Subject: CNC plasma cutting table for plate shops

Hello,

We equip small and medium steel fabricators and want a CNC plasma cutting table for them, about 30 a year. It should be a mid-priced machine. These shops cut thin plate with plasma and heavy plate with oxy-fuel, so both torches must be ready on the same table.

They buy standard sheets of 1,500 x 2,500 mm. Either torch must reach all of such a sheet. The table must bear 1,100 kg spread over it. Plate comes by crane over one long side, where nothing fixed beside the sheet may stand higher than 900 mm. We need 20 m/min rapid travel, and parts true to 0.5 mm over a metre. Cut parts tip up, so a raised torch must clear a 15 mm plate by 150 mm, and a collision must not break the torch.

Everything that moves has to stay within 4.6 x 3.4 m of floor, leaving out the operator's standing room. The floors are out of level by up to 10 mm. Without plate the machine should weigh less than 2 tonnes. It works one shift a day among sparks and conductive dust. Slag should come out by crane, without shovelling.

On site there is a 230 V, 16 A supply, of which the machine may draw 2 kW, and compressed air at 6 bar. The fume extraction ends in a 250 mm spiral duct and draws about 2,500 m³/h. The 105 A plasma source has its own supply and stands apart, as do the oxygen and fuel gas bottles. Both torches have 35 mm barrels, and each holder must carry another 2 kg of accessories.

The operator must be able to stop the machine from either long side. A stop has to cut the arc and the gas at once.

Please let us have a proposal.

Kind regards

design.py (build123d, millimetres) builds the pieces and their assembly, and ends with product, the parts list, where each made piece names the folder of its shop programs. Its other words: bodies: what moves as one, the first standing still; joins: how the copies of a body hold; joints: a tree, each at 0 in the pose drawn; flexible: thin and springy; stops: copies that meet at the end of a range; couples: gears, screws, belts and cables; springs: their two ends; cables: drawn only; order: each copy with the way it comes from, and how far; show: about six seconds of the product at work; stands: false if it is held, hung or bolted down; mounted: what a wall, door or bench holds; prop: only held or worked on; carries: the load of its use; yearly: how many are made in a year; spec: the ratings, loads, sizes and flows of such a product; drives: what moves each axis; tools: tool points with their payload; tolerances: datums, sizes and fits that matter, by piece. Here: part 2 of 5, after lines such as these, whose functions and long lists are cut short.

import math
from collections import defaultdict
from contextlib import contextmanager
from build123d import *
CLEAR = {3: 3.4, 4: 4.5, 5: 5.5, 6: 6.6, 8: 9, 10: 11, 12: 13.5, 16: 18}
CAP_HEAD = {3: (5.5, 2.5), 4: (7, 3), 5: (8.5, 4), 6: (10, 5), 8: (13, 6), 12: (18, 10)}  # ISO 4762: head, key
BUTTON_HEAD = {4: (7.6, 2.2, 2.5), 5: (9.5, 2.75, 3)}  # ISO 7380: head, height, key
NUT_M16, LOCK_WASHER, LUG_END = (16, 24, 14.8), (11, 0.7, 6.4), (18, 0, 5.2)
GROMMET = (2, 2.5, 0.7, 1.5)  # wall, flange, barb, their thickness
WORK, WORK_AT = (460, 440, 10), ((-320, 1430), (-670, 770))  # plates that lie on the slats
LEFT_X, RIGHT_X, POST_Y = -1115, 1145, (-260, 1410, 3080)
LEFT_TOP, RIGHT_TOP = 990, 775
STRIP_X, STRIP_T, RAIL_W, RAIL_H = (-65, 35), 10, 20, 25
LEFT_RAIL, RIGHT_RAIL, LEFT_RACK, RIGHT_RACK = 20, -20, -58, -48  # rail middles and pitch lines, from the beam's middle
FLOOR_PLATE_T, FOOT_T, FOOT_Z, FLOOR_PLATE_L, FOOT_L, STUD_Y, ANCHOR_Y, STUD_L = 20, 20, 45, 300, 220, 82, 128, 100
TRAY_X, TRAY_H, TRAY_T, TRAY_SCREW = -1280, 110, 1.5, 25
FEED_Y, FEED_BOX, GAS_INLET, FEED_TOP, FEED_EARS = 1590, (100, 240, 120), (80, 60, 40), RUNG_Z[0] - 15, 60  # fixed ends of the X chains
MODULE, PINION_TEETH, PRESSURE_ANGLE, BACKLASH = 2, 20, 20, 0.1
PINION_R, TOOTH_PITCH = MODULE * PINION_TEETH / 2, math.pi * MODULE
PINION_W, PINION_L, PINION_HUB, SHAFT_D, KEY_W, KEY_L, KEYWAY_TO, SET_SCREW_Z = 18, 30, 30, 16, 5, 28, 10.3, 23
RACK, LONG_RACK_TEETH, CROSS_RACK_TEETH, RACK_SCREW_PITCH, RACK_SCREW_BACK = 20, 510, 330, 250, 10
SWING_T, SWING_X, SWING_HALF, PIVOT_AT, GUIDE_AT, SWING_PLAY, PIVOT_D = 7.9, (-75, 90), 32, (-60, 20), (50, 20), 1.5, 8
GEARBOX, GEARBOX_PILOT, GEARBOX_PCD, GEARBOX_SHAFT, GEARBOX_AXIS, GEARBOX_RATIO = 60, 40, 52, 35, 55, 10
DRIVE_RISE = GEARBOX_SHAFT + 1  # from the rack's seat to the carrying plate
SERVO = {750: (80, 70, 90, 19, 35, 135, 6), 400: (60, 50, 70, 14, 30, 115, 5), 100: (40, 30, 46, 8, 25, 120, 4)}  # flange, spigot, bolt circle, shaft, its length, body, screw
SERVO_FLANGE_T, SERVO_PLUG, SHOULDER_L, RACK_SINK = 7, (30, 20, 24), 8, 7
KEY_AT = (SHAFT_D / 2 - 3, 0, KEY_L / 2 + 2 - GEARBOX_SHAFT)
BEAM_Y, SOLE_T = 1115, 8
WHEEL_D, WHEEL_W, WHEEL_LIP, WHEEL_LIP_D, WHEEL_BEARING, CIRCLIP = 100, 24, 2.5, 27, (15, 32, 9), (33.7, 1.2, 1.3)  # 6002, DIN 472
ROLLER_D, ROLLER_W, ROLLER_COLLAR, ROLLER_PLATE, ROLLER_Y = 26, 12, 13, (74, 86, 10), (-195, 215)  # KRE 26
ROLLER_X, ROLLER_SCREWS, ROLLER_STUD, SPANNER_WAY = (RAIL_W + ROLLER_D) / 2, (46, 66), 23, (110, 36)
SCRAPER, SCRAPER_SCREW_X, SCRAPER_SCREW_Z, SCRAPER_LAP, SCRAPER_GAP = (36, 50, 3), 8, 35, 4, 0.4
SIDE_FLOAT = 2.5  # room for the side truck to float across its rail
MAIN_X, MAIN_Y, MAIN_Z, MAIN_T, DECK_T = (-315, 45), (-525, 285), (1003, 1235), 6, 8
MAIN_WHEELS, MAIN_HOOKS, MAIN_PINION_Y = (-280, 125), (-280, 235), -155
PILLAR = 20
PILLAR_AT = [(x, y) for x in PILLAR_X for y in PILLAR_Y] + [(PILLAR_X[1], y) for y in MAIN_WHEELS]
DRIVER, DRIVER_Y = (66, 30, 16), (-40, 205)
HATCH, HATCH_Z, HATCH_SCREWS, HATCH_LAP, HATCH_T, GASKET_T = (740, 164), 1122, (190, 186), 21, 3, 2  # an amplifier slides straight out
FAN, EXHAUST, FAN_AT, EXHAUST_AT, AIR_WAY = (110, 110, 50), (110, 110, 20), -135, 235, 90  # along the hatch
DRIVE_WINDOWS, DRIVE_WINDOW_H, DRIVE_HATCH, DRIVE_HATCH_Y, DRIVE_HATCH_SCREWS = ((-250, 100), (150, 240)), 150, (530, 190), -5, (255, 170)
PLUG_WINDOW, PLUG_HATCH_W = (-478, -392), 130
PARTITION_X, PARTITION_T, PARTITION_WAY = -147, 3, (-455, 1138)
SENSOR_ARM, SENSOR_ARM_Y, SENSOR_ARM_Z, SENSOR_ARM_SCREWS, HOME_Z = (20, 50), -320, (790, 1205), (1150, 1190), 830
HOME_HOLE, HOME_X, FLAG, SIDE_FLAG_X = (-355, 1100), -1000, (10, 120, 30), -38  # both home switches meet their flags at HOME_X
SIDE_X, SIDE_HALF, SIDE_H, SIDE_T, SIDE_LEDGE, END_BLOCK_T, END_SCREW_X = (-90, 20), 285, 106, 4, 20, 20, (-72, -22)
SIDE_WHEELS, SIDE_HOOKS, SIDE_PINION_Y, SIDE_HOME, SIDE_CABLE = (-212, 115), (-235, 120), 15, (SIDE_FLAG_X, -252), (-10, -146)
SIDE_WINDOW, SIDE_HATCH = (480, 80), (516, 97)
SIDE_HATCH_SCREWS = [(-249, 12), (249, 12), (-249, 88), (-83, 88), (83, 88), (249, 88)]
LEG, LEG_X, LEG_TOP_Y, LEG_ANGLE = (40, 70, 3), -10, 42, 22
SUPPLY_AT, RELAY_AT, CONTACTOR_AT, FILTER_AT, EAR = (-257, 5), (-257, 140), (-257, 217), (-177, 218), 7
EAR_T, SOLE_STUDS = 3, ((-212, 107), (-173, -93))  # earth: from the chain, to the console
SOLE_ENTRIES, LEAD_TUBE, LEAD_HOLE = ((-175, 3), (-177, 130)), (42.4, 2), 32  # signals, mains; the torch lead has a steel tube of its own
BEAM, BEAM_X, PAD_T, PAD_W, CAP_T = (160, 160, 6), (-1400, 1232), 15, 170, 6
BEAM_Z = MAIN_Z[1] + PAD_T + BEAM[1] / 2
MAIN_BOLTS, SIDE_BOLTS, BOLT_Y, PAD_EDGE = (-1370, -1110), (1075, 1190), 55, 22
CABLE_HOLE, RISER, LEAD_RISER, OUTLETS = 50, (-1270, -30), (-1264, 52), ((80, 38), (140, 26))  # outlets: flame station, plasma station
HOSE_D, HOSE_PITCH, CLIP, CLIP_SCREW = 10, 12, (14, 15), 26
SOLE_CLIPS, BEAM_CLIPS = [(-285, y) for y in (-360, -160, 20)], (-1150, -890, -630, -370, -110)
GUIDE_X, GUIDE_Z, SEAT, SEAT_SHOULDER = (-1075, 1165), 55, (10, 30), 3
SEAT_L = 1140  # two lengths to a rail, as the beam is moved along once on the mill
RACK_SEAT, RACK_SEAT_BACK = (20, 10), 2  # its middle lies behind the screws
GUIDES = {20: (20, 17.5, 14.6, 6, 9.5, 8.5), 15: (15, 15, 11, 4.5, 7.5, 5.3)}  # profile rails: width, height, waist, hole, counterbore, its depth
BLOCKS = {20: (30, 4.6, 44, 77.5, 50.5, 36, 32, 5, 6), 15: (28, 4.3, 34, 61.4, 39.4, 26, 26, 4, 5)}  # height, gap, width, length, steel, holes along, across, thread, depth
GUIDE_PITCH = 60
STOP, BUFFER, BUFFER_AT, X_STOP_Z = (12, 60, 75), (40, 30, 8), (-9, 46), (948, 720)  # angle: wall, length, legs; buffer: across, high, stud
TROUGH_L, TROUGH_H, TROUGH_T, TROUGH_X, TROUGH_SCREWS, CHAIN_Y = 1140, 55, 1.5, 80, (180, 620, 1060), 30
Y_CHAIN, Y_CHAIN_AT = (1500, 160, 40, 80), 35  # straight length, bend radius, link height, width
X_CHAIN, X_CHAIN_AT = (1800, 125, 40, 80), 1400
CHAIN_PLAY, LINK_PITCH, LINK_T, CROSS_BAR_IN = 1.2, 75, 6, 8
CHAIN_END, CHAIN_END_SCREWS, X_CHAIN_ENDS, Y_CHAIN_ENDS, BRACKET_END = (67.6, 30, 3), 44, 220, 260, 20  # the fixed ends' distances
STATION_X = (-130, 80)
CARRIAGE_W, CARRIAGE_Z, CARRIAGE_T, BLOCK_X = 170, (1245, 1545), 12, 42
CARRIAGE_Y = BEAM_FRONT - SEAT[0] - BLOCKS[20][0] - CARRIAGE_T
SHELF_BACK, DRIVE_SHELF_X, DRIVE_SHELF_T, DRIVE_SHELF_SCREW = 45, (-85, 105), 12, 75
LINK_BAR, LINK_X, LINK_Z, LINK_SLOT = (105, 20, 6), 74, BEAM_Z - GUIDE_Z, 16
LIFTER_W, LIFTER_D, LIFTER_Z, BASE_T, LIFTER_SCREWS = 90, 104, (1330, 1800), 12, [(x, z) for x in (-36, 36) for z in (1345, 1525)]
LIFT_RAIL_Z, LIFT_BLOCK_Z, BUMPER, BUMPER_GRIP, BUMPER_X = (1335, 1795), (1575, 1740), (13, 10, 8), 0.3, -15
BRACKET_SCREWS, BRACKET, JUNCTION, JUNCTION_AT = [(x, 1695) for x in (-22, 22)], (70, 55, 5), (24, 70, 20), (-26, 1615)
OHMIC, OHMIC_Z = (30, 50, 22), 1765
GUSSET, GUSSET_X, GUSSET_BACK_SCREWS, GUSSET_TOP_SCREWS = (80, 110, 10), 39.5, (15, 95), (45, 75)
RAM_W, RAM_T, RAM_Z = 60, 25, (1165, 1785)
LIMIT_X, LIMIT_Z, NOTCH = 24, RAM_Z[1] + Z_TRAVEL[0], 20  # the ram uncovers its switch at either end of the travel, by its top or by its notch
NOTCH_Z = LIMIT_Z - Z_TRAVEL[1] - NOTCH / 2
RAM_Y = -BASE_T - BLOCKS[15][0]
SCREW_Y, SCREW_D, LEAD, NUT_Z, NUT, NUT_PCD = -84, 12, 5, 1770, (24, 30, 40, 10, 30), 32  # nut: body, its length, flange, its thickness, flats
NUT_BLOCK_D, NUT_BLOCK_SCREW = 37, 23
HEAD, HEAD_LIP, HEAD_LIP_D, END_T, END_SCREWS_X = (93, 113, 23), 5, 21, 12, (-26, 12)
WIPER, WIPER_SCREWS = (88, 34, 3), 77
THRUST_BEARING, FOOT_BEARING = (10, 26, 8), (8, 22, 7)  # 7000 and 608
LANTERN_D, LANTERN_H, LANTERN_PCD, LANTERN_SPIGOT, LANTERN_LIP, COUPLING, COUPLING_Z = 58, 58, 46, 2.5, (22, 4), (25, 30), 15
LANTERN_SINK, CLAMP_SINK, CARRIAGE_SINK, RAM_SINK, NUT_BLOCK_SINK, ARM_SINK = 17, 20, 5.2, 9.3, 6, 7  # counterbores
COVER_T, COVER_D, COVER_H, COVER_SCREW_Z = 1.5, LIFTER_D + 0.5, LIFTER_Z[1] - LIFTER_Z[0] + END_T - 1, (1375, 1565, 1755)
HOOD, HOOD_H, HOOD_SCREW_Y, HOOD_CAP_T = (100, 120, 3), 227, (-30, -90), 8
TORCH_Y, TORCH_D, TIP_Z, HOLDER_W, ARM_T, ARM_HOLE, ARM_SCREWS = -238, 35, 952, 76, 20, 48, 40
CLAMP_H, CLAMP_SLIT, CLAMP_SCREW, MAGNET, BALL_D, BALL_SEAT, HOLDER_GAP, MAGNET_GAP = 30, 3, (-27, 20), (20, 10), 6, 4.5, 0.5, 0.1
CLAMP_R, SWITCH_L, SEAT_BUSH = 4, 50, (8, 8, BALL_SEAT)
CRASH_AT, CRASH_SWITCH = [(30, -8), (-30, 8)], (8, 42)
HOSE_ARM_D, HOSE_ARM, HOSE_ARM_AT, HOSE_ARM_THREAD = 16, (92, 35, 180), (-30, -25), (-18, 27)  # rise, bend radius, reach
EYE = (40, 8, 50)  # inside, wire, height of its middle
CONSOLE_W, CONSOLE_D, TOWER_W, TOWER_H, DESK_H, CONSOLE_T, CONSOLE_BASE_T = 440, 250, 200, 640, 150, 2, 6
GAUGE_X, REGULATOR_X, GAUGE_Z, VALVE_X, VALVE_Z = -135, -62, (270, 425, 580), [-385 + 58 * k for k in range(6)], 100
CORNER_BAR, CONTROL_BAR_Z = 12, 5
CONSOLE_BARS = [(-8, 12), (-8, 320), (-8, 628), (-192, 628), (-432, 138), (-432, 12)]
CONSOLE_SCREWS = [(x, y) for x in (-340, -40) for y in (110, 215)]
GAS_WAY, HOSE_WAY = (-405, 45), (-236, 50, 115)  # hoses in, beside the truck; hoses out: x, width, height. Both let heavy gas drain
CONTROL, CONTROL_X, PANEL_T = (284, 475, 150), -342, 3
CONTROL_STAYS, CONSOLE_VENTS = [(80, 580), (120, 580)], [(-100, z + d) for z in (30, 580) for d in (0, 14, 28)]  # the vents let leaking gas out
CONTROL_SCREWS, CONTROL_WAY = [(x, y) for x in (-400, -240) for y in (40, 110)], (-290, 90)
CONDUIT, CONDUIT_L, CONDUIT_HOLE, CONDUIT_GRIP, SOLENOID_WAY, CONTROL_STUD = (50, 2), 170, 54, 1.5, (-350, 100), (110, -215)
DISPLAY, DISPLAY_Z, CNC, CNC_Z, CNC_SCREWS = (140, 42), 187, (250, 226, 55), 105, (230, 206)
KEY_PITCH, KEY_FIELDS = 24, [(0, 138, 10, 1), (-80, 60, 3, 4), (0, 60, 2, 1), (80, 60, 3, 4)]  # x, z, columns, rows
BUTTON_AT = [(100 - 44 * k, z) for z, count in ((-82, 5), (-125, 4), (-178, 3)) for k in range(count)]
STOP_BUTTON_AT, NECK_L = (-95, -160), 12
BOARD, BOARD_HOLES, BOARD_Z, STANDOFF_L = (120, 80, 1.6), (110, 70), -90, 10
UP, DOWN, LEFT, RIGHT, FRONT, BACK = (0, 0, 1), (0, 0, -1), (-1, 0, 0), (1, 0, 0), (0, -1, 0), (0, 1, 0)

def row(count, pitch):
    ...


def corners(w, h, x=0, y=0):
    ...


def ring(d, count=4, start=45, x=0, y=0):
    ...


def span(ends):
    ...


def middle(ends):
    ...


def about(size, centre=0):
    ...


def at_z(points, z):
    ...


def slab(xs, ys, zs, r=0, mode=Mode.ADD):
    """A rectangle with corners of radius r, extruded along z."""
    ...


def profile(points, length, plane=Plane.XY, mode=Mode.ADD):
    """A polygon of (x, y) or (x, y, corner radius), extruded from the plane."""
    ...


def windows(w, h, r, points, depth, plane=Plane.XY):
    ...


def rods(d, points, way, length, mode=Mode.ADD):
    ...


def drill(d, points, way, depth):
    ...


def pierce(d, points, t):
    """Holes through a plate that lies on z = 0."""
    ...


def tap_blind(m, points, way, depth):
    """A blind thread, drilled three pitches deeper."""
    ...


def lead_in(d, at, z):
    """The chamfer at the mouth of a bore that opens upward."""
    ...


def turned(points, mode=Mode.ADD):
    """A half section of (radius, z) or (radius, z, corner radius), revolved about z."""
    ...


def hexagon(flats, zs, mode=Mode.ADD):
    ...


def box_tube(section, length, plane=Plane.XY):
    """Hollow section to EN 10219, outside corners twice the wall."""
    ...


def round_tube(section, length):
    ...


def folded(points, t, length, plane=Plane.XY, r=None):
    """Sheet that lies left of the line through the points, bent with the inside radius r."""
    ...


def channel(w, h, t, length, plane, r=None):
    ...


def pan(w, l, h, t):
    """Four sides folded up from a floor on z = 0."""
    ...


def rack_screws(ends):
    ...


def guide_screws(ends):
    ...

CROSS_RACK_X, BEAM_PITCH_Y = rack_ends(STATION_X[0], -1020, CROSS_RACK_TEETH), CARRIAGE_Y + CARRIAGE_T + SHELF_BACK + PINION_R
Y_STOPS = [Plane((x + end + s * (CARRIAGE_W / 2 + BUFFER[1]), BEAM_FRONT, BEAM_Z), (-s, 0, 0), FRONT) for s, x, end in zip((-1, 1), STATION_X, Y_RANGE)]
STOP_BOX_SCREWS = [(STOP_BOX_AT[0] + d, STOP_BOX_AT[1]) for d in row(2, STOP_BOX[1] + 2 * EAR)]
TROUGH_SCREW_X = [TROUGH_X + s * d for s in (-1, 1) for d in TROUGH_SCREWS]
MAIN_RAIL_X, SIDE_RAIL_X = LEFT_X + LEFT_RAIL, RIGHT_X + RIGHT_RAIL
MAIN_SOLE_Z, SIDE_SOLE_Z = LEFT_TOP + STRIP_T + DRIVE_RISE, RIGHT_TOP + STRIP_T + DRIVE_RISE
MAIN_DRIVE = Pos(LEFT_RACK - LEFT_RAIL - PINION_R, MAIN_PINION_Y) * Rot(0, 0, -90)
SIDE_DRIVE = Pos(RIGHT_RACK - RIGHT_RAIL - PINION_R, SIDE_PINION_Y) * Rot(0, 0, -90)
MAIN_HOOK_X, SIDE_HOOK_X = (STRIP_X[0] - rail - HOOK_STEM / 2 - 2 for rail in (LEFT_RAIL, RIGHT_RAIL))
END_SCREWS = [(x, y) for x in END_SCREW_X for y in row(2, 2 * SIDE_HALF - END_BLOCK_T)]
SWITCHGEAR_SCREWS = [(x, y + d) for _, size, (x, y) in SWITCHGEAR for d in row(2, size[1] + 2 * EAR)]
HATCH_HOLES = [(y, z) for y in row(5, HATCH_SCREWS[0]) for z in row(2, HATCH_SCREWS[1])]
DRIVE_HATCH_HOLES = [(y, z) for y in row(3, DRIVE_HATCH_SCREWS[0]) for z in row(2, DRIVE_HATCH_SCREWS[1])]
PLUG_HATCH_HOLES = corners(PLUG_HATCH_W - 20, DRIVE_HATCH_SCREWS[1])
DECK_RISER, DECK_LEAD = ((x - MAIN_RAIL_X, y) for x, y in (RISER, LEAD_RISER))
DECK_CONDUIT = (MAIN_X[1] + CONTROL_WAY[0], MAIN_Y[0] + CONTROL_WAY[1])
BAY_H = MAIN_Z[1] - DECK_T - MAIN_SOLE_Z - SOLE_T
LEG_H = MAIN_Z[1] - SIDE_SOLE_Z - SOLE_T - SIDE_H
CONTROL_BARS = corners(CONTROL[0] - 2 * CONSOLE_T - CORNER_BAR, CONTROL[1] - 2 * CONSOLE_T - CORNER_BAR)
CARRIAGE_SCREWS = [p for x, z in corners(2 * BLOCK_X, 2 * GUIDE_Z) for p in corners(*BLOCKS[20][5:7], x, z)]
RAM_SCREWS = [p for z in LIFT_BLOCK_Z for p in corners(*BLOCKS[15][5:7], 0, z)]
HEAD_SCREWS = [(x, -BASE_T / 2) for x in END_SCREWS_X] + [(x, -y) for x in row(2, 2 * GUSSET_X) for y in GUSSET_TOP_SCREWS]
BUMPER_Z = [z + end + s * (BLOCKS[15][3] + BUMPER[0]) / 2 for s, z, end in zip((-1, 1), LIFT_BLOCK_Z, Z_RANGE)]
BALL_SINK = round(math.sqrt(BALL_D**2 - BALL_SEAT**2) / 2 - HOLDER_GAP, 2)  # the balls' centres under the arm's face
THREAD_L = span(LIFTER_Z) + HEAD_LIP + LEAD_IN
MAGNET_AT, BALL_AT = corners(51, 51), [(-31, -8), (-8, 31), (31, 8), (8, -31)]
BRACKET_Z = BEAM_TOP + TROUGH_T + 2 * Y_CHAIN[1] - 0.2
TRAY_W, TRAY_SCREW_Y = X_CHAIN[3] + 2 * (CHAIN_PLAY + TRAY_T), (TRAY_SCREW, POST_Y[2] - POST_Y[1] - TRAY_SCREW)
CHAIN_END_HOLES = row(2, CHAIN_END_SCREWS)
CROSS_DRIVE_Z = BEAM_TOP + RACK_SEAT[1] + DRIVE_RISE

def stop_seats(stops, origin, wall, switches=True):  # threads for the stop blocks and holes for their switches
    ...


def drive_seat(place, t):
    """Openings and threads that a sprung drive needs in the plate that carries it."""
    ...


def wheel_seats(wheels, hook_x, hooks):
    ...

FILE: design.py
def rail_scraper(side_gap):  # its wide holes set the gap
    """y = 0 is the top of the rail."""
    w, h, t = SCRAPER
    with BuildPart() as scraper:
        slab(about(w), (-SCRAPER_LAP, h - SCRAPER_LAP), (0, t), 2)
        windows(RAIL_W + 2 * side_gap, 2 * (SCRAPER_LAP + SCRAPER_GAP), 0, [(0, -SCRAPER_LAP)], t)
        pierce(6.5, [(x, SCRAPER_SCREW_Z) for x in row(2, 2 * SCRAPER_SCREW_X)], t)
    return scraper.part


def make_main_scraper():
    return rail_scraper(SCRAPER_GAP)


def make_side_scraper():
    return rail_scraper(SIDE_FLOAT)


# ---------------------------------------------------------------- main truck

def make_main_sole():
    inset = MAIN_T + 0.5
    with BuildPart() as sole:
        slab((MAIN_X[0] + inset, MAIN_X[1] - inset), (MAIN_Y[0] + inset, MAIN_Y[1] - inset), (0, SOLE_T), 4)
        wheel_seats(MAIN_WHEELS, MAIN_HOOK_X, MAIN_HOOKS)
        drive_seat(MAIN_DRIVE, SOLE_T)
        windows(*SPANNER_WAY, 12, [(12, y) for y in ROLLER_Y], SOLE_T)
        pierce(CLEAR[6], [p for y in ROLLER_Y for p in corners(*ROLLER_SCREWS, 0, y)] + PILLAR_AT, SOLE_T)
        pierce(CABLE_HOLE, SOLE_ENTRIES, SOLE_T)
        pierce(LEAD_HOLE, [DECK_LEAD], SOLE_T)
        pierce(4, SWITCHGEAR_SCREWS + [(x + CLIP_SCREW, y) for x, y in SOLE_CLIPS], SOLE_T)
        pierce(6, SOLE_STUDS, SOLE_T)
    return sole.part


def make_chain_driver():  # carries the moving end of an X chain
    w, l, t = DRIVER
    with BuildPart() as block:
        slab(about(w), about(l), (0, t))
        pierce(5, [(x, 0) for x in CHAIN_END_HOLES], t)
    return block.part


def make_main_end():
    rail_top = LEFT_TOP + STRIP_T + RAIL_H - MAIN_Z[0]
    with BuildPart() as wall:
        slab(MAIN_X, (0, span(MAIN_Z) - DECK_T), (0, MAIN_T))
        windows(RAIL_W + 10, 2 * (rail_top + 3), 3, [(0, 0), (LEFT_RACK - LEFT_RAIL + RACK / 2 - MODULE, 0)], MAIN_T)
        windows(X_CHAIN[3] + 10, 2 * (MAIN_SOLE_Z - DRIVER[2] + 5 - MAIN_Z[0]), 3, [(TRAY_X - MAIN_RAIL_X, 0)], MAIN_T)
        pierce(5, [(x, rail_top + SCRAPER_SCREW_Z) for x in row(2, 2 * SCRAPER_SCREW_X)], MAIN_T)
    return wall.part


def main_wall():
    slab((MAIN_Y[0] + MAIN_T, MAIN_Y[1] - MAIN_T), (0, span(MAIN_Z) - DECK_T), (0, MAIN_T))


def make_main_inner_wall():
    z = HATCH_Z - MAIN_Z[0]
    with BuildPart() as wall:
        main_wall()
        pierce(6, [(SENSOR_ARM_Y, at - MAIN_Z[0]) for at in SENSOR_ARM_SCREWS], MAIN_T)
        pierce(9, [(HOME_HOLE[0], HOME_HOLE[1] - MAIN_Z[0])], MAIN_T)
        for ends in (PLUG_WINDOW, *DRIVE_WINDOWS):
            windows(span(ends), DRIVE_WINDOW_H, 12, [(middle(ends), z)], MAIN_T)
        pierce(5, [(DRIVE_HATCH_Y + a, z + b) for a, b in DRIVE_HATCH_HOLES], MAIN_T)
        pierce(5, [(middle(PLUG_WINDOW) + a, z + b) for a, b in PLUG_HATCH_HOLES], MAIN_T)
    return wall.part


def make_drive_hatch():  # behind it lie the main drive and the side rollers' eccentrics
    with BuildPart() as hatch:
        slab(*map(about, DRIVE_HATCH), (0, CONSOLE_T), 6)
        pierce(CLEAR[5], DRIVE_HATCH_HOLES, CONSOLE_T)
    return hatch.part


def make_plug_hatch():  # behind it lies the main motor's plug
    with BuildPart() as hatch:
        slab(about(PLUG_HATCH_W), about(DRIVE_HATCH[1]), (0, CONSOLE_T), 6)
        pierce(CLEAR[5], PLUG_HATCH_HOLES, CONSOLE_T)
    return hatch.part


def make_partition():  # shuts the switchgear off from the running gear; it and the sole's edge are bedded in sealant
    y, z = PARTITION_WAY
    with BuildPart() as wall:
        slab((MAIN_Y[0] + MAIN_T, MAIN_Y[1] - MAIN_T), (0, BAY_H), (0, PARTITION_T))
        pierce(24, [(y, z - MAIN_SOLE_Z - SOLE_T)], PARTITION_T)
    return wall.part


def make_lead_tube():  # screens the switchgear from the torch lead
    return round_tube(LEAD_TUBE, BAY_H)


def make_main_outer_wall():
    y, z = middle(MAIN_Y), HATCH_Z - MAIN_Z[0]
    with BuildPart() as wall:
        main_wall()
        windows(*HATCH, 12, [(y, z)], MAIN_T)
        pierce(5, [(y + a, z + b) for a, b in HATCH_HOLES], MAIN_T)
    return wall.part


def hatch_blank(t):
    slab(*(about(size + 2 * HATCH_LAP) for size in HATCH), (0, t), 6)
    pierce(CLEAR[5], HATCH_HOLES, t)


def make_service_hatch():  # its fan keeps the switchgear in filtered air, a little above the shop's pressure
    with BuildPart() as hatch:
        hatch_blank(HATCH_T)
        pierce(AIR_WAY, [(FAN_AT, 0), (EXHAUST_AT, 0)], HATCH_T)
        pierce(4, [(y, z) for y in (FAN_AT, EXHAUST_AT) for z in row(2, FAN[1] + 2 * EAR)], HATCH_T)
    return hatch.part


def make_main_deck():
    with BuildPart() as deck:
        slab(MAIN_X, MAIN_Y, (0, DECK_T))
        for d, at in ((CABLE_HOLE, DECK_RISER), (CONDUIT_HOLE, DECK_CONDUIT), (LEAD_HOLE, DECK_LEAD)):
            pierce(d, [at], DECK_T)
        pierce(6, [(MAIN_X[1] + a, MAIN_Y[0] + b) for a, b in CONSOLE_SCREWS], DECK_T)
    return deck.part


def make_truck_pillar():
    with BuildPart() as pillar:
        slab(about(PILLAR), about(PILLAR), (0, BAY_H))
        tap_blind(6, [(0, 0, 0)], UP, 14)
    return pillar.part


def beam_pad(bolts):
    slab(about(span(bolts) + 2 * PAD_EDGE), about(PAD_W), (0, PAD_T), 5)
    pierce(12, corners(span(bolts), 2 * BOLT_Y), PAD_T)
    pierce(8, [(x, 0) for x in row(2, span(bolts))], PAD_T)  # dowels


def make_main_pad():
    with BuildPart() as pad:
        beam_pad(MAIN_BOLTS)
        for d, (x, y) in ((CABLE_HOLE + 8, RISER), (LEAD_HOLE + 4, LEAD_RISER)):
            pierce(d, [(x - middle(MAIN_BOLTS), y)], PAD_T)
    return pad.part


def make_sensor_arm():
    (t, w), z0 = SENSOR_ARM, SENSOR_ARM_Z[0]
    with BuildPart() as arm:
        slab((0, t), about(w), (0, span(SENSOR_ARM_Z)))
        with Locations(*[Plane((t, 0, z - z0), z_dir=RIGHT) for z in SENSOR_ARM_SCREWS]):
            CounterBoreHole(CLEAR[6] / 2, 11 / 2, ARM_SINK)
        drill(12, [(0, 0, HOME_Z - z0)], RIGHT, t)
    return arm.part


# ---------------------------------------------------------------- side truck and its A-frame

def make_side_sole():
    with BuildPart() as sole:
        slab((SIDE_X[0], SIDE_X[1] + SIDE_LEDGE), about(2 * SIDE_HALF), (0, SOLE_T))
        wheel_seats(SIDE_WHEELS, SIDE_HOOK_X, SIDE_HOOKS)
        drive_seat(SIDE_DRIVE, SOLE_T)
        pierce(CLEAR[6], END_SCREWS, SOLE_T)
        pierce(12, [SIDE_HOME], SOLE_T)
    return sole.part


def make_side_shell():
    (x0, x1), h, (l, window_h) = SIDE_X, SIDE_H, SIDE_WINDOW
    with BuildPart() as shell:
        folded([(x1, 0), (x1, h), (x0, h), (x0, 0)], SIDE_T, 2 * SIDE_HALF, Plane.XZ.offset(-SIDE_HALF))
        pierce(24, [SIDE_CABLE], h)
        windows(l, 2 * window_h, 8, [(0, 0)], SIDE_T, Plane.YZ.offset(x0))
        drill(4, [(x0, *p) for p in SIDE_HATCH_SCREWS], RIGHT, SIDE_T)
    return shell.part


def make_side_hatch():  # the side motor comes out here while the bridge stands on its wheels
    with BuildPart() as hatch:
        slab(about(SIDE_HATCH[0]), (0, SIDE_HATCH[1]), (0, CONSOLE_T), 4)
        pierce(CLEAR[4], SIDE_HATCH_SCREWS, CONSOLE_T)
    return hatch.part


def make_side_end_block():
    x0, x1, h = SIDE_X[0] + SIDE_T, SIDE_X[1] - SIDE_T, SIDE_H - SIDE_T
    with BuildPart() as block:
        profile([(x0, 0), (x1, 0), (x1, h, SIDE_T + 1), (x0, h, SIDE_T + 1)], END_BLOCK_T)
        pierce(5, [(x, RAIL_H + SCRAPER_SCREW_Z - DRIVE_RISE - SOLE_T) for x in row(2, 2 * SCRAPER_SCREW_X)], END_BLOCK_T)
        tap_blind(6, [(x, 0, END_BLOCK_T / 2) for x in END_SCREW_X], BACK, 14)
    return block.part


def make_frame_leg():
    """Along z, with both ends cut parallel."""
    tilt = math.radians(LEG_ANGLE)
    length, d = LEG_H / math.cos(tilt), LEG[1]
    rise = d * math.tan(tilt)
    with BuildPart() as leg:
        box_tube(LEG, length + 2 * d, Plane.XY.offset(-length - d))
        profile([(-d, rise), (-d, rise - length), (d, -rise - length), (d, -rise)], 2 * LEG[0], Plane.YZ.offset(-LEG[0]), Mode.INTERSECT)
    return leg.part


def make_side_pad():
    with BuildPart() as pad:
        beam_pad(SIDE_BOLTS)
        pierce(31, [(SIDE_RAIL_X + LEG_X - middle(SIDE_BOLTS), -LEG_TOP_Y)], PAD_T)
    return pad.part


# ---------------------------------------------------------------- beam

def make_bridge_beam():
    half, wall = BEAM[0] / 2, BEAM[2]
    bolts = [(x, y) for x in MAIN_BOLTS + SIDE_BOLTS for y in row(2, 2 * BOLT_Y)]
    dowels = [(x, 0) for x in MAIN_BOLTS + SIDE_BOLTS]
    with BuildPart() as beam:
        box_tube(BEAM, span(BEAM_X), Plane.YZ.offset(BEAM_X[0]))
        drill(CLEAR[12], at_z(bolts, -half), UP, wall)
        drill(20, at_z(bolts + dowels, half), DOWN, wall)  # for the bolts and their key, the dowels and their reamer
        drill(8, at_z(dowels, -half), UP, wall)
        drill(CABLE_HOLE, at_z([RISER], -half), UP, wall)
        drill(CABLE_HOLE, at_z(OUTLETS, half), DOWN, wall)
        drill(24, at_z([LEAD_RISER, (SIDE_RAIL_X + LEG_X, -LEG_TOP_Y)], -half), UP, wall)
        drill(5, at_z(corners(Y_CHAIN_ENDS, CHAIN_END_SCREWS, TROUGH_X, CHAIN_Y), half), DOWN, wall)
        drill(4, [(x, half, CLIP_SCREW) for x in BEAM_CLIPS], FRONT, wall)
        drill(5, [(x, CHAIN_Y, half) for x in TROUGH_SCREW_X], DOWN, wall)
        drill(4, at_z(STOP_BOX_SCREWS, half), DOWN, wall)
        stop_seats(Y_STOPS, (0, BEAM_Y, BEAM_Z), wall)
    return beam.part


def make_beam_cap():
    with BuildPart() as cap:
        slab(about(BEAM[0]), about(BEAM[1]), (0, CAP_T), 2 * BEAM[2])
    return cap.part


def make_guide_seat():
    """Its face and its shoulder are milled on the welded and straightened beam."""
    t, w = SEAT
    with BuildPart() as seat:
        slab(about(SEAT_L), about(w), (0, t))
        slab(about(SEAT_L), (-w / 2, -GUIDES[20][0] / 2), (t, t + SEAT_SHOULDER))
        pierce(5, [(x, 0) for x in row(SEAT_L // GUIDE_PITCH, GUIDE_PITCH)], t)
    return seat.part


def make_rack_seat():
    w, t = RACK_SEAT
    with BuildPart() as seat:
        slab(about(round(span(CROSS_RACK_X))), about(w), (0, t))
        pierce(6, [(x, -RACK_SEAT_BACK) for x in rack_screws(about(span(CROSS_RACK_X)))], t)
    return seat.part


def make_chain_trough():
    inside = Y_CHAIN[3] + 2 * CHAIN_PLAY
    with BuildPart() as trough:
        channel(inside + 2 * TROUGH_T, TROUGH_H, TROUGH_T, TROUGH_L, Plane.YZ, CHAIN_PLAY)
        windows(200, Y_CHAIN[3] - 8, 8, [(0, 0)], TROUGH_T)
        pierce(CLEAR[5], [(x, 0) for x in TROUGH_SCREWS] + [(Y_CHAIN_ENDS / 2, y) for y in CHAIN_END_HOLES], TROUGH_T)
    return trough.part


# ---------------------------------------------------------------- carriages and lifters

def make_carriage_plate():
    """y = 0 is the middle of the beam."""
    with BuildPart() as plate:
        slab(about(CARRIAGE_W), [z - BEAM_Z for z in CARRIAGE_Z], (0, CARRIAGE_T), 6)
        with Locations(*at_z(CARRIAGE_SCREWS, CARRIAGE_T)):
            CounterBoreHole(CLEAR[5] / 2, 9.5 / 2, CARRIAGE_SINK)
        pierce(6, [(x, z - BEAM_Z) for x, z in LIFTER_SCREWS + [(-LINK_X, LINK_Z), (LINK_X, LINK_Z)]], CARRIAGE_T)
        pierce(CLEAR[6], [(x, CROSS_DRIVE_Z - BEAM_Z + DRIVE_SHELF_T / 2) for x in row(2, 2 * DRIVE_SHELF_SCREW)], CARRIAGE_T)
    return plate.part


def make_drive_shelf():
    with BuildPart() as shelf:
        slab(DRIVE_SHELF_X, about(2 * SHELF_BACK), (0, DRIVE_SHELF_T), 3)
        drive_seat(Location(), DRIVE_SHELF_T)
        tap_blind(6, [(x, -SHELF_BACK, DRIVE_SHELF_T / 2) for x in row(2, 2 * DRIVE_SHELF_SCREW)], BACK, 12)
    return shelf.part


def make_link_bar():  # its slot sets the distance between the torches
    l, w, t = LINK_BAR
    with BuildPart() as bar:
        slab((-15, l - 15), about(w), (0, t), 5)
        pierce(CLEAR[6], [(0, 0)], t)
        with BuildSketch():
            with Locations((span(STATION_X) - 2 * LINK_X + LINK_SLOT / 2, 0)):
                SlotCenterToCenter(LINK_SLOT, CLEAR[6])
        extrude(amount=t, mode=Mode.SUBTRACT)
    return bar.part


def make_lifter_base():
    z0, h = LIFTER_Z[0], span(LIFTER_Z)
    with BuildPart() as base:
        slab(about(LIFTER_W), (0, h), (0, BASE_T))
        pierce(CLEAR[6], [(x, z - z0) for x, z in LIFTER_SCREWS], BASE_T)
        pierce(4, [(0, z - z0) for z in guide_screws(LIFT_RAIL_Z)] + [(JUNCTION_AT[0], JUNCTION_AT[1] + d - z0) for d in row(2, JUNCTION[1] + 2 * EAR)], BASE_T)
        pierce(BUMPER[2], [(BUMPER_X, z - z0) for z in BUMPER_Z], BASE_T)  # stop pins
        pierce(5, [(x, z - z0) for x, z in BRACKET_SCREWS], BASE_T)
        pierce(12, [(LIMIT_X, LIMIT_Z - z0)], BASE_T)
        pierce(CLEAR[5], [(x, h - z) for x in row(2, 2 * GUSSET_X) for z in GUSSET_BACK_SCREWS], BASE_T)
        pierce(4, [(x, OHMIC_Z - z0) for x in row(2, OHMIC[1] + 2 * EAR)], BASE_T)
        for y, way in ((0, BACK), (h, FRONT)):
            tap_blind(5, [(x, y, BASE_T / 2) for x in END_SCREWS_X], way, 14)
        for s, way in ((-1, RIGHT), (1, LEFT)):
            tap_blind(4, [(s * LIFTER_W / 2, z - z0, BASE_T / 2) for z in COVER_SCREW_Z], way, 8)
    return base.part


def make_ram():
    z0 = RAM_Z[0]
    with BuildPart() as ram:
        slab(about(RAM_W), (0, span(RAM_Z)), (0, RAM_T))
        with BuildSketch():
            with Locations((RAM_W / 2, NOTCH_Z - z0)):
                SlotCenterToCenter(RAM_W - 2 * LIMIT_X, NOTCH)
        extrude(amount=RAM_T, mode=Mode.SUBTRACT)
        with Locations(*[(x, z - z0, RAM_T) for x, z in RAM_SCREWS]):
            CounterBoreHole(CLEAR[4] / 2, 7.5 / 2, RAM_SINK)
        pierce(5, [(x, NUT_Z - NUT[1] / 2 - z0) for x in row(2, 2 * NUT_BLOCK_SCREW)], RAM_T)
        tap_blind(6, [(x, 0, RAM_T / 2) for x in row(2, ARM_SCREWS)], BACK, 15)
    return ram.part


def make_nut_block():
    back, h = RAM_Y - RAM_T - SCREW_Y, NUT[1]
    with BuildPart() as block:
        slab(about(RAM_W), (back - NUT_BLOCK_D, back), (0, h), 2)
        pierce(NUT[0], [(0, 0)], h)
        lead_in(NUT[0], (0, 0), h)
        tap_blind(4, at_z(ring(NUT_PCD), h), DOWN, 8)
        with Locations(*[Plane((x, back - NUT_BLOCK_D, h / 2), z_dir=FRONT) for x in row(2, 2 * NUT_BLOCK_SCREW)]):
            CounterBoreHole(CLEAR[5] / 2, 9.5 / 2, NUT_BLOCK_SINK)
    return block.part


def make_lifter_head():  # holds the screw's thrust bearings
    w, d, t = HEAD
    with BuildPart() as head:
        slab(about(w), (-d, 0), (0, t), 4)
        with Locations((0, SCREW_Y, t)):
            CounterBoreHole(HEAD_LIP_D / 2, THRUST_BEARING[1] / 2, t - HEAD_LIP)
        lead_in(THRUST_BEARING[1], (0, SCREW_Y), t)
        pierce(CLEAR[5], HEAD_SCREWS, t)
        tap_blind(4, at_z(ring(LANTERN_PCD, 4, 0, 0, SCREW_Y), t), DOWN, 10)
        for s, way in ((-1, RIGHT), (1, LEFT)):
            tap_blind(4, [(s * w / 2, y, t / 2) for y in HOOD_SCREW_Y], way, 8)
    return head.part


def make_head_gusset():  # two carry the screw's thrust from the head into the base
    reach, drop, t = GUSSET
    with BuildPart() as gusset:
        profile([(0, 0), (0, -drop), (22, -drop), (reach, -22), (reach, 0)], t)
        tap_blind(5, [(0, -z, t / 2) for z in GUSSET_BACK_SCREWS], RIGHT, 14)
        tap_blind(5, [(y - BASE_T, 0, t / 2) for y in GUSSET_TOP_SCREWS], FRONT, 14)
    return gusset.part


def make_lifter_foot():
    with BuildPart() as foot:
        slab(about(LIFTER_W), (-LIFTER_D, 0), (0, END_T), 3)
        with Locations((0, SCREW_Y, END_T)):
            CounterBoreHole(17 / 2, FOOT_BEARING[1] / 2, FOOT_BEARING[2] + 1)
        lead_in(FOOT_BEARING[1], (0, SCREW_Y), END_T)
        windows(RAM_W + 5, RAM_T + 4, 4, [(0, RAM_Y - RAM_T / 2)], END_T)
        pierce(CLEAR[5], [(x, -BASE_T / 2) for x in END_SCREWS_X], END_T)
        pierce(4, [(x, RAM_Y - RAM_T / 2) for x in row(2, WIPER_SCREWS)], END_T)
    return foot.part


def make_ram_wiper():
    w, d, t = WIPER
    with BuildPart() as wiper:
        slab(about(w), about(d), (0, t), 4)
        windows(RAM_W + 0.6, RAM_T + 0.6, 0, [(0, 0)], t)
        pierce(CLEAR[4], [(x, 0) for x in row(2, WIPER_SCREWS)], t)
    return wiper.part


def make_motor_lantern():  # its spigot clamps the bearings' outer rings
    (lip, lip_t), r, bore, spigot = LANTERN_LIP, LANTERN_D / 2, SERVO[100][1] / 2, THRUST_BEARING[1] / 2 - 0.02
    with BuildPart() as lantern:
        turned([(lip / 2, -LANTERN_SPIGOT), (spigot - 0.3, -LANTERN_SPIGOT), (spigot, 0.3 - LANTERN_SPIGOT), (spigot, 0), (r, 0), (r, LANTERN_H),
                (bore + 0.5, LANTERN_H), (bore, LANTERN_H - 0.5), (bore, lip_t), (lip / 2, lip_t)])
        with Locations(*at_z(ring(LANTERN_PCD, 4, 0), LANTERN_H)):
            CounterBoreHole(CLEAR[4] / 2, 7.5 / 2, LANTERN_SINK)
        tap_blind(4, at_z(ring(SERVO[100][2]), LANTERN_H), DOWN, 11)
        for z in row(2, COUPLING[1] - 12):  # for the key of the coupling's clamp screws
            drill(9, [(0, 0, COUPLING_Z + COUPLING[1] / 2 + z)], (1, -1, 0), r)
    return lantern.part


def make_lifter_cover():
    x = LIFTER_W / 2 + COVER_T
    with BuildPart() as cover:
        folded([(-x, -COVER_D - COVER_T), (x, -COVER_D - COVER_T), (x, 0)], COVER_T, COVER_H, Plane.XY.offset(-END_T))
        drill(CLEAR[4], [(x, -BASE_T / 2, z - LIFTER_Z[0]) for z in COVER_SCREW_Z], LEFT, COVER_T)
    return cover.part


def make_lifter_cover_side():  # welded on, as the whole channel is too deep for the brake
    with BuildPart() as side:
        slab((0, COVER_D), (-END_T, COVER_H - END_T), (0, COVER_T))
        pierce(CLEAR[4], [(BASE_T / 2, z - LIFTER_Z[0]) for z in COVER_SCREW_Z], COVER_T)
    return side.part


def make_motor_hood():
    with BuildPart() as hood:
        box_tube(HOOD, HOOD_H)
        drill(CLEAR[4], [(-HOOD[0] / 2, y + HEAD[1] / 2, HEAD[2] / 2) for y in HOOD_SCREW_Y], RIGHT, HOOD[0])
    return hood.part


def make_hood_cap():
    with BuildPart() as cap:
        slab(about(HOOD[0]), about(HOOD[1], -HEAD[1] / 2), (0, HOOD_CAP_T), 2 * HOOD[2])
        pierce(16, [(0, SCREW_Y)], HOOD_CAP_T)  # M16 x 1.5 gland
        pierce(CLEAR[HOSE_ARM_D], [HOSE_ARM_AT], HOOD_CAP_T)
    return cap.part


def make_hose_arm():
    rise, r, reach = HOSE_ARM
    with BuildPart() as arm:
        with BuildLine(Plane.XZ):
            FilletPolyline((0, HOSE_ARM_THREAD[0]), (0, rise), (-reach, rise), radius=r)
        with BuildSketch(Plane.XY.offset(HOSE_ARM_THREAD[0])):
            Circle(HOSE_ARM_D / 2)
        sweep()
    return arm.part


def make_chain_bracket():  # carries the moving end of a chain
    w, h, t = BRACKET
    with BuildPart() as bracket:
        folded([(BEAM_Y + CHAIN_Y + Y_CHAIN[3] / 2 - CARRIAGE_Y, 0), (0, 0), (0, -h)], t, w, Plane.YZ.offset(-w / 2))
        drill(CLEAR[5], [(x, 0, z - BRACKET_Z) for x, z in BRACKET_SCREWS], BACK, t)
        drill(5, at_z(corners(2 * BRACKET_END, CHAIN_END_SCREWS, 0, BEAM_Y + CHAIN_Y - CARRIAGE_Y), 0), DOWN, t)
    return bracket.part


def make_torch_arm():
    """The torch's axis is z; the clamp stands on four balls, glued in while it lies on them, under four pairs of magnets."""
    back = RAM_Y - TORCH_Y
    with BuildPart() as arm:
        half = HOLDER_W / 2
        profile([(-half, -half, 10), (half, -half, 10), (half, half + 10, 20), (RAM_W / 2, 2 * half, 20), (RAM_W / 2, back), (-RAM_W / 2, back),
                 (-RAM_W / 2, 2 * half, 20), (-half, half + 10, 20)], ARM_T)
        pierce(ARM_HOLE, [(0, 0)], ARM_T)
        with Locations(*[Plane((x, back - RAM_T / 2, 0), z_dir=DOWN) for x in row(2, ARM_SCREWS)]):
            CounterBoreHole(CLEAR[6] / 2, 11 / 2, ARM_SINK)
        drill(MAGNET[0] + 0.1, at_z(MAGNET_AT, ARM_T), DOWN, MAGNET[1])
        drill(BALL_D + 0.1, at_z(BALL_AT, ARM_T), DOWN, BALL_SINK + BALL_D / 2)
    return arm.part

def make_torch_clamp():
    half, (y, z) = HOLDER_W / 2, CLAMP_SCREW
    with BuildPart() as clamp:
        slab(about(HOLDER_W), about(HOLDER_W), (0, CLAMP_H), CLAMP_R)
        pierce(TORCH_D, [(0, 0)], CLAMP_H)
        lead_in(TORCH_D, (0, 0), CLAMP_H)
        pierce(CRASH_SWITCH[0], CRASH_AT, CLAMP_H)
        slab(about(CLAMP_SLIT), (-half, 0), (0, CLAMP_H), mode=Mode.SUBTRACT)
        drill(CLEAR[6], [(half, y, z)], LEFT, half)
        drill(11, [(half, y, z)], LEFT, CLAMP_SINK)
        tap_blind(6, [(-CLAMP_SLIT / 2, y, z)], LEFT, 13)
        drill(MAGNET[0] + 0.1, at_z(MAGNET_AT, 0), UP, MAGNET[1] + MAGNET_GAP - HOLDER_GAP)
        drill(SEAT_BUSH[0] + 0.1, at_z(BALL_AT, 0), UP, SEAT_BUSH[1])
    return clamp.part


# ---------------------------------------------------------------- console

def console_outline():
    r = 2 * CONSOLE_T
    profile([(-CONSOLE_W, 0), (0, 0), (0, TOWER_H, r), (-TOWER_W, TOWER_H), (-TOWER_W, DESK_H, CONSOLE_T), (-CONSOLE_W, DESK_H, r)], CONSOLE_T)


def make_console_front():
    with BuildPart() as front_sheet:
        console_outline()
        pierce(12.5, [(x, z) for x in (GAUGE_X, REGULATOR_X) for z in GAUGE_Z] + [(x, VALVE_Z) for x in VALVE_X], CONSOLE_T)
    return front_sheet.part


def make_console_back():
    with BuildPart() as cover:
        console_outline()
        pierce(CLEAR[5], CONSOLE_BARS, CONSOLE_T)
        windows(120, 5, 2, CONSOLE_VENTS, CONSOLE_T)
        windows(HOSE_WAY[1], 2 * HOSE_WAY[2], 12, [(HOSE_WAY[0], 0)], CONSOLE_T)
    return cover.part


def make_console_side():
    with BuildPart() as sheet:
        folded([(0, 0), (0, TOWER_H), (-TOWER_W, TOWER_H)], CONSOLE_T, CONSOLE_D - 2 * CONSOLE_T, Plane.XZ.offset(CONSOLE_T - CONSOLE_D))
    return sheet.part


def make_console_step():
    with BuildPart() as sheet:
        folded([(-TOWER_W, TOWER_H - CONSOLE_T), (-TOWER_W, DESK_H), (-CONSOLE_W, DESK_H), (-CONSOLE_W, 0)], CONSOLE_T, CONSOLE_D - 2 * CONSOLE_T,
               Plane.XZ.offset(CONSOLE_T - CONSOLE_D))
        drill(CLEAR[6], at_z(CONTROL_SCREWS, DESK_H), DOWN, CONSOLE_T)
        drill(CONDUIT_HOLE, at_z([CONTROL_WAY], DESK_H), DOWN, CONSOLE_T)
        drill(16.5, at_z([SOLENOID_WAY], DESK_H), DOWN, CONSOLE_T)
        drill(CLEAR[6], [(-TOWER_W, y, z) for y, z in CONTROL_STAYS], RIGHT, CONSOLE_T)
    return sheet.part


def make_console_base():
    with BuildPart() as base:
        slab((CONSOLE_T - CONSOLE_W, -CONSOLE_T), (CONSOLE_T, CONSOLE_D - CONSOLE_T), (0, CONSOLE_BASE_T))
        pierce(CONDUIT_HOLE + 6, [CONTROL_WAY], CONSOLE_BASE_T)
        pierce(CABLE_HOLE, [GAS_WAY], CONSOLE_BASE_T)
        pierce(CLEAR[6], CONSOLE_SCREWS, CONSOLE_BASE_T)
    return base.part


def corner_bar(length):
    with BuildPart() as bar:
        slab(about(CORNER_BAR), about(CORNER_BAR), (0, length))
        tap_blind(5, [(0, 0, length)], DOWN, 10)
    return bar.part


def make_console_bar():
    return corner_bar(CONSOLE_D - 2 * CONSOLE_T)


def make_control_bar():
    return corner_bar(CONTROL[2] - CONTROL_BAR_Z)


def make_control_box():
    """Its back lies on z = 0."""
    w, h, d = CONTROL
    with BuildPart() as box:
        pan(w, h, d, CONSOLE_T)
        for size, points in ((CLEAR[6], CONTROL_SCREWS), (CONDUIT_HOLE, [CONTROL_WAY]), (16.5, [SOLENOID_WAY])):
            drill(size, [(x - CONTROL_X, -h / 2, d - y) for x, y in points], BACK, CONSOLE_T)
        drill(CLEAR[6], [(w / 2, z - DESK_H - h / 2, d - y) for y, z in CONTROL_STAYS], LEFT, CONSOLE_T)
        pierce(CLEAR[3], corners(*BOARD_HOLES, 0, BOARD_Z), CONSOLE_T)
        pierce(CLEAR[6], [CONTROL_STUD], CONSOLE_T)  # earth
    return box.part


def make_control_panel():
    with BuildPart() as panel:
        slab(about(CONTROL[0]), about(CONTROL[1]), (0, PANEL_T), 4)
        windows(DISPLAY[0] + 1, DISPLAY[1] + 1, 1, [(0, DISPLAY_Z)], PANEL_T)
        for x, z, columns, rows in KEY_FIELDS:
            windows(columns * KEY_PITCH, rows * KEY_PITCH, 3, [(x, z)], PANEL_T)
        pierce(22.3, BUTTON_AT + [STOP_BUTTON_AT], PANEL_T)  # IEC 60947-5-1, 22 mm
        pierce(CLEAR[5], CONTROL_BARS, PANEL_T)
        pierce(CLEAR[4], corners(*CNC_SCREWS, 0, CNC_Z), PANEL_T)
    return panel.part


def make_interface_board():  # arc start and gas relays, inputs for arc transfer and arc voltage
    w, h, t = BOARD
    with BuildPart() as board:
        slab(about(w), about(h), (0, t))
        pierce(3.2, corners(*BOARD_HOLES), t)
    return board.part


def make_work_plate():
    w, l, t = WORK
    with BuildPart() as plate:
        slab(about(w), about(l), (0, t))
    return plate.part


# ---------------------------------------------------------------- bought parts

def shank(d, length):
    turned([(0, 0), (0, -length), (d / 2 - 0.1 * d, -length), (d / 2, 0.1 * d - length), (d / 2, 0)])


def make_cap_screw(d, length):
    head, key = CAP_HEAD[d]
    with BuildPart() as screw:
        shank(d, length)
        turned([(0, 0), (head / 2, 0), (head / 2, 0.9 * d), (head / 2 - 0.1 * d, d), (0, d)])
        hexagon(key, (0.45 * d, d), Mode.SUBTRACT)
    return screw.part


def make_button_screw(d, length):
    head, h, key = BUTTON_HEAD[d]
    with BuildPart() as screw:
        shank(d, length)
        turned([(0, 0), (head / 2, 0), (head / 2, h, 0.8 * h), (0, h)])
        hexagon(key, (0.3 * h, h), Mode.SUBTRACT)
    return screw.part


def make_set_screw():
    with BuildPart() as screw:
        shank(4, 6)
        hexagon(2, (-2.5, 0), Mode.SUBTRACT)
    return screw.part


def make_nut(d, flats, h, collar=0):
    with BuildPart() as nut:
        hexagon(flats, (0, h))
        if collar:
            rods(flats - 1, [(0, 0, h)], UP, collar)
        pierce(d, [(0, 0)], h + collar)
    return nut.part


def make_stud():
    with BuildPart() as stud:
        shank(16, STUD_L)
    return stud.part


def make_round(d, length, bore=0):
    """Dowels, magnets, washers, bearing rings and couplings."""
    with BuildPart() as part:
        rods(d, [(0, 0, 0)], UP, length)
        chamfer(part.edges().filter_by(GeomType.CIRCLE), 0.3)
        if bore:
            pierce(bore, [(0, 0)], length)
    return part.part


def race(size):
    return size[0] + 0.32 * (size[1] - size[0])


def make_inner_ring(size):
    return make_round(race(size), size[2], size[0])


def make_outer_ring(size):
    return make_round(size[1], size[2], race(size) + 0.1)


def make_circlip():
    with BuildPart() as clip:
        rods(CIRCLIP[0], [(0, 0, 0)], UP, CIRCLIP[1])
        pierce(27.5, [(0, 0)], CIRCLIP[1])
        windows(10, 7, 0, [(15, 0)], CIRCLIP[1])
    return clip.part


def make_ball():
    with BuildPart() as ball:
        Sphere(BALL_D / 2)
    return ball.part


def make_cable_lug():
    with BuildPart() as lug:
        slab((-6, 11), about(12), (0, 2), 5)
        rods(9, [(LUG_END[0], 0, 4.5)], LEFT, 10)
        pierce(6.4, [(0, 0)], 2)
    return lug.part


def make_roller_stud():
    """Its shoulder is z = 0; the roller runs below it between two washers."""
    r, end = ROLLER_COLLAR / 2, -ROLLER_W - 0.7
    with BuildPart() as stud:
        turned([(0, end - 0.5), (8.5, end - 0.5), (8.5, end), (r, end), (r, -0.5), (8.5, -0.5), (8.5, 0), (r - 0.01, 0), (r - 0.01, ROLLER_PLATE[2] - 1),
                (5, ROLLER_PLATE[2] - 1), (5, ROLLER_STUD), (0, ROLLER_STUD)])
    return stud.part


def make_lead_eye():
    inside, wire, height = EYE
    with BuildPart() as eye:
        shank(16, 26)
        turned([(0, 0), (14, 0), (14, 5), (7, 14), (3, height - (inside + wire) / 2), (0, height - (inside + wire) / 2)])
        with Locations(Plane((0, 0, height), RIGHT, FRONT)):
            Torus((inside + wire) / 2, wire / 2)
    return eye.part


def make_key():
    with BuildPart() as key:
        with BuildSketch(Plane.YZ):
            SlotOverall(KEY_L, KEY_W, rotation=90)
        extrude(amount=KEY_W)
    return key.part


def make_rack(count):  # butted from stock lengths and drawn as one
    """The pitch line is the x axis; the teeth point to -y."""
    slope, half = math.tan(math.radians(PRESSURE_ANGLE)), count * TOOTH_PITCH / 2
    tip, root = TOOTH_PITCH / 4 - MODULE * slope, TOOTH_PITCH / 4 + 1.25 * MODULE * slope
    teeth = [(x + dx, y) for x in row(count, TOOTH_PITCH) for dx, y in ((-root, 1.25 * MODULE), (-tip, -MODULE), (tip, -MODULE), (root, 1.25 * MODULE))]
    with BuildPart() as rack:
        profile([(-half, 1.25 * MODULE), *teeth, (half, 1.25 * MODULE), (half, RACK - MODULE), (-half, RACK - MODULE)], RACK)
        with Locations(*[(x, RACK_SCREW_BACK, RACK) for x in rack_screws((-half, half))]):
            CounterBoreHole(3.5, 5.5, RACK_SINK)
    return rack.part


def make_gearbox_housing(watts):
    flange, spigot, pcd, _, _, _, m = SERVO[watts]
    half, z = GEARBOX / 2, GEARBOX_AXIS
    with BuildPart() as housing:
        rods(GEARBOX_PILOT - 0.04, [(0, 0, 0)], DOWN, 3)
        rods(GEARBOX - 1, [(0, 0, 0)], UP, z - half)
        slab(about(GEARBOX), about(GEARBOX), about(GEARBOX, z))
        slab((half, z), about(flange), about(flange, z))
        drill(SHAFT_D + 0.1, [(0, 0, -3)], UP, 13)
        drill(30.1, [(0, 0, 10)], UP, 32.1)
        drill(24.1, [(-10.1, 0, z)], RIGHT, 60.2)
        drill(20, [(z, 0, z)], LEFT, 10)
        drill(spigot, [(z, 0, z)], LEFT, 3.5)
        drill(5, at_z(ring(GEARBOX_PCD), 0), UP, 10)
        drill(m, [(z, a, z + b) for a, b in ring(pcd)], LEFT, 14)
    return housing.part


def make_gearbox_output():
    with BuildPart() as shaft:
        rods(SHAFT_D, [(0, 0, -GEARBOX_SHAFT)], UP, GEARBOX_SHAFT + 10)
        chamfer(shaft.edges().sort_by(Axis.Z)[0], 0.5)
        rods(30, [(0, 0, 10)], UP, 32)  # planet carrier
        with Locations(KEY_AT):
            add(make_key(), mode=Mode.SUBTRACT)
    return shaft.part


def make_gearbox_input(watts):
    shaft, length = SERVO[watts][3:5]
    with BuildPart() as hub:
        rods(24, [(-10, 0, GEARBOX_AXIS)], RIGHT, 60)
        drill(shaft, [(GEARBOX_AXIS, 0, GEARBOX_AXIS)], LEFT, length + 1)
    return hub.part


def make_servo_stator(watts):
    """The flange's face is z = 0, the shaft points to -z."""
    flange, spigot, pcd, shaft, _, length, m = SERVO[watts]
    with BuildPart() as stator:
        slab(about(flange), about(flange), (0, length), 4)
        notch = flange - pcd / math.sqrt(2) + CAP_HEAD[m][0] + 2
        windows(notch, notch, 3, corners(flange, flange), length, Plane.XY.offset(SERVO_FLANGE_T))
        if watts > 100:
            w, h, l = SERVO_PLUG
            slab(about(w), (flange / 2, flange / 2 + h), (length - 2 - l, length - 2), 2)  # hybrid socket with its angled plug
        rods(spigot - 0.04, [(0, 0, 0)], DOWN, 3)
        pierce(CLEAR[m], ring(pcd), SERVO_FLANGE_T)
        drill(shaft + 0.1, [(0, 0, -3)], UP, 15)
        drill(0.55 * flange + 0.6, [(0, 0, 11.9)], UP, 0.45 * length + 0.2)
    return stator.part


def make_servo_rotor(watts):
    flange, _, _, shaft, out, length, _ = SERVO[watts]
    with BuildPart() as rotor:
        rods(shaft, [(0, 0, -out)], UP, out + 12)
        rods(0.55 * flange, [(0, 0, 12)], UP, 0.45 * length)
    return rotor.part


def make_shoulder_screw():
    with BuildPart() as screw:
        turned([(0, 5.5), (6.5, 5.5), (6.5, 0), (PIVOT_D / 2 - 0.015, 0), (PIVOT_D / 2 - 0.015, -SHOULDER_L), (3, -SHOULDER_L), (3, -SHOULDER_L - 11), (0, -SHOULDER_L - 11)])
        hexagon(4, (2, 5.5), Mode.SUBTRACT)
    return screw.part


def guide_section(size, length, play=0, mode=Mode.ADD):
    w, h, waist = GUIDES[size][:3]
    w, n = w / 2 + play, waist / 2 + play
    half = [(w, -play), (w, h * 0.45), (n, h * 0.58), (n, h * 0.68), (w, h * 0.8), (w, h * 0.95 + play), (w - h * 0.05, h + play)]
    profile(half + [(-y, z) for y, z in half[::-1]], length, Plane.YZ.offset(-length / 2), mode)


def make_guide_rail(size, ends):
    _, h, _, hole, head, sink = GUIDES[size]
    with BuildPart() as rail:
        guide_section(size, span(ends))
        with Locations(*[(x - middle(ends), 0, h) for x in guide_screws(ends)]):
            CounterBoreHole(hole / 2, head / 2, sink)
    return rail.part


def make_guide_block(size):
    h, gap, w, length, steel, along, across, m, depth = BLOCKS[size]
    with BuildPart() as block:
        slab(about(steel), about(w), (gap, h))
        slab(about(length), about(w - 1), (gap, h - 1.3))  # end caps with wipers
        guide_section(size, length, 0.15, Mode.SUBTRACT)
        drill(m, at_z(corners(along, across), h), DOWN, depth)
    return block.part


def make_ball_screw():
    """The shoulder for the thrust bearings is z = 0."""
    with BuildPart() as screw:
        rods(SCREW_D, [(0, 0, 0)], DOWN, THREAD_L)
        rods(FOOT_BEARING[0], [(0, 0, -THREAD_L)], DOWN, 10)
        rods(THRUST_BEARING[0], [(0, 0, 0)], UP, 30)
        rods(8, [(0, 0, 30)], UP, 15)
    return screw.part


def make_ball_nut():
    d, length, flange, t, flats = NUT
    with BuildPart() as nut:
        rods(flange, [(0, 0, 0)], UP, t)
        slab(about(flange + 2), about(flats), (0, t), mode=Mode.INTERSECT)
        rods(d - 0.03, [(0, 0, 0)], DOWN, length)
        drill(SCREW_D, [(0, 0, t)], DOWN, length + t)
        pierce(CLEAR[4], ring(NUT_PCD), t)
    return nut.part


def make_buffer():
    d, h, m = BUFFER
    with BuildPart() as buffer:
        turned([(0, 0), (d / 2, 0), (d / 2, h, 2), (0, h)])
        shank(m, 12)
    return buffer.part


def make_proximity_switch(d=12, length=SWITCH_L):
    """Its face is z = 0 and looks to -z."""
    r = d / 2
    with BuildPart() as switch:
        turned([(0, 0), (r - 0.5, 0), (r, 0.5), (r, length - 5), (0.75 * r, length - 5), (0.6 * r, length), (0, length)])
    return switch.part


def make_gland():
    with BuildPart() as gland:
        shank(16, 8)
        hexagon(20, (0, 5))
        turned([(0, 5), (9.5, 5), (9.5, 22, 4), (0, 22)])
        drill(9.5, [(0, 0, -8)], UP, 30)
    return gland.part


def make_grommet(hole, groove, grip=0):
    """Its groove begins at z = 0."""
    (wall, lip, barb, t), r = GROMMET, hole / 2
    wall += grip / 2
    with BuildPart() as grommet:
        turned([(r - wall, -t), (r - barb, -t), (r + barb, 0), (r, 0), (r, groove), (r + lip, groove), (r + lip, groove + t, 1), (r - wall, groove + t)])
    return grommet.part


def make_energy_chains(size, divider, fixed, moving):
    """Two opposed chains, drawn as the one loop that they form: it rolls along x at half the speed of its moving end"""
    straight, r, h, w = size
    path = SlotCenterToCenter(straight, 2 * r, mode=Mode.PRIVATE).wire()
    count = round(path.length / LINK_PITCH)

    def station(k):
        at, way = path @ (k / count), path % (k / count)
        return Location(at, (0, 0, math.degrees(math.atan2(way.Y, way.X))))

    def cables_leave(at):
        ends = fixed if at.Y < 0 else moving
        return ends[0] < at.X < ends[1]

    joints = [station(k + 0.5) for k in range(count)]
    with BuildSketch() as band:
        SlotCenterToCenter(straight, 2 * r + h)
        SlotCenterToCenter(straight, 2 * r - h, mode=Mode.SUBTRACT)
        with Locations(*joints):
            Circle(h / 7, mode=Mode.SUBTRACT)  # hollow pins
        with Locations(*[max((joint * Pos(0, d) for d in row(2, h)), key=lambda p: p.position.length) for joint in joints]):
            RegularPolygon(h / 4, 4, mode=Mode.SUBTRACT)  # gaps between the links
    with BuildPart() as chain:
        barred = [s for s in map(station, range(count)) if not cables_leave(s.position)]
        with BuildSketch(Plane.XY.offset(LINK_T - w / 2)):
            with Locations(*barred), GridLocations(0, h - 2 * CROSS_BAR_IN, 1, 2):
                Rectangle(LINK_PITCH / 3, 3)  # cross bars
        extrude(amount=w - 2 * LINK_T)
        with BuildSketch(Plane.XY.offset(divider - 1)):
            with Locations(*barred):
                Rectangle(LINK_PITCH / 5, h - 2 * CROSS_BAR_IN)  # dividers
        extrude(amount=2)
        links = extrude(band.sketch, LINK_T, dir=UP, mode=Mode.PRIVATE)
        add([Pos(0, 0, z) * links for z in (-w / 2, w / 2 - LINK_T)], clean=False)
    return chain.part


def make_chain_end():  # the foot of a chain's end link; its cheeks, which hinge on the next link, aren't drawn
    w, l, t = CHAIN_END
    with BuildPart() as end:
        slab(about(w), about(l), (0, t), 2)
        pierce(CLEAR[5], [(x, 0) for x in CHAIN_END_HOLES], t)
    return end.part


def make_cable_tray(length, feed=False):
    """From the middle post along +y."""
    w, feed_y = TRAY_W, FEED_Y - POST_Y[1]
    with BuildPart() as tray:
        channel(w, TRAY_H, TRAY_T, length, Plane.XZ.offset(-length), CHAIN_PLAY)
        windows(45, 22, 8, [(length / 2 + y + d, z) for y in row(int(length // 90) - 1, 90) for d, z in ((-22, 35), (22, 78))], w, Plane.YZ.offset(-w / 2))
        pierce(CLEAR[5], [(x, y) for x in row(2, 2 * TRAY_SCREW) for y in TRAY_SCREW_Y], TRAY_T)
        if feed:
            windows(X_CHAIN[3] - 2 * LINK_T, 110, 8, [(0, feed_y)], TRAY_T)
            pierce(CLEAR[5], corners(CHAIN_END_SCREWS, X_CHAIN_ENDS, 0, feed_y), TRAY_T)
    return tray.part
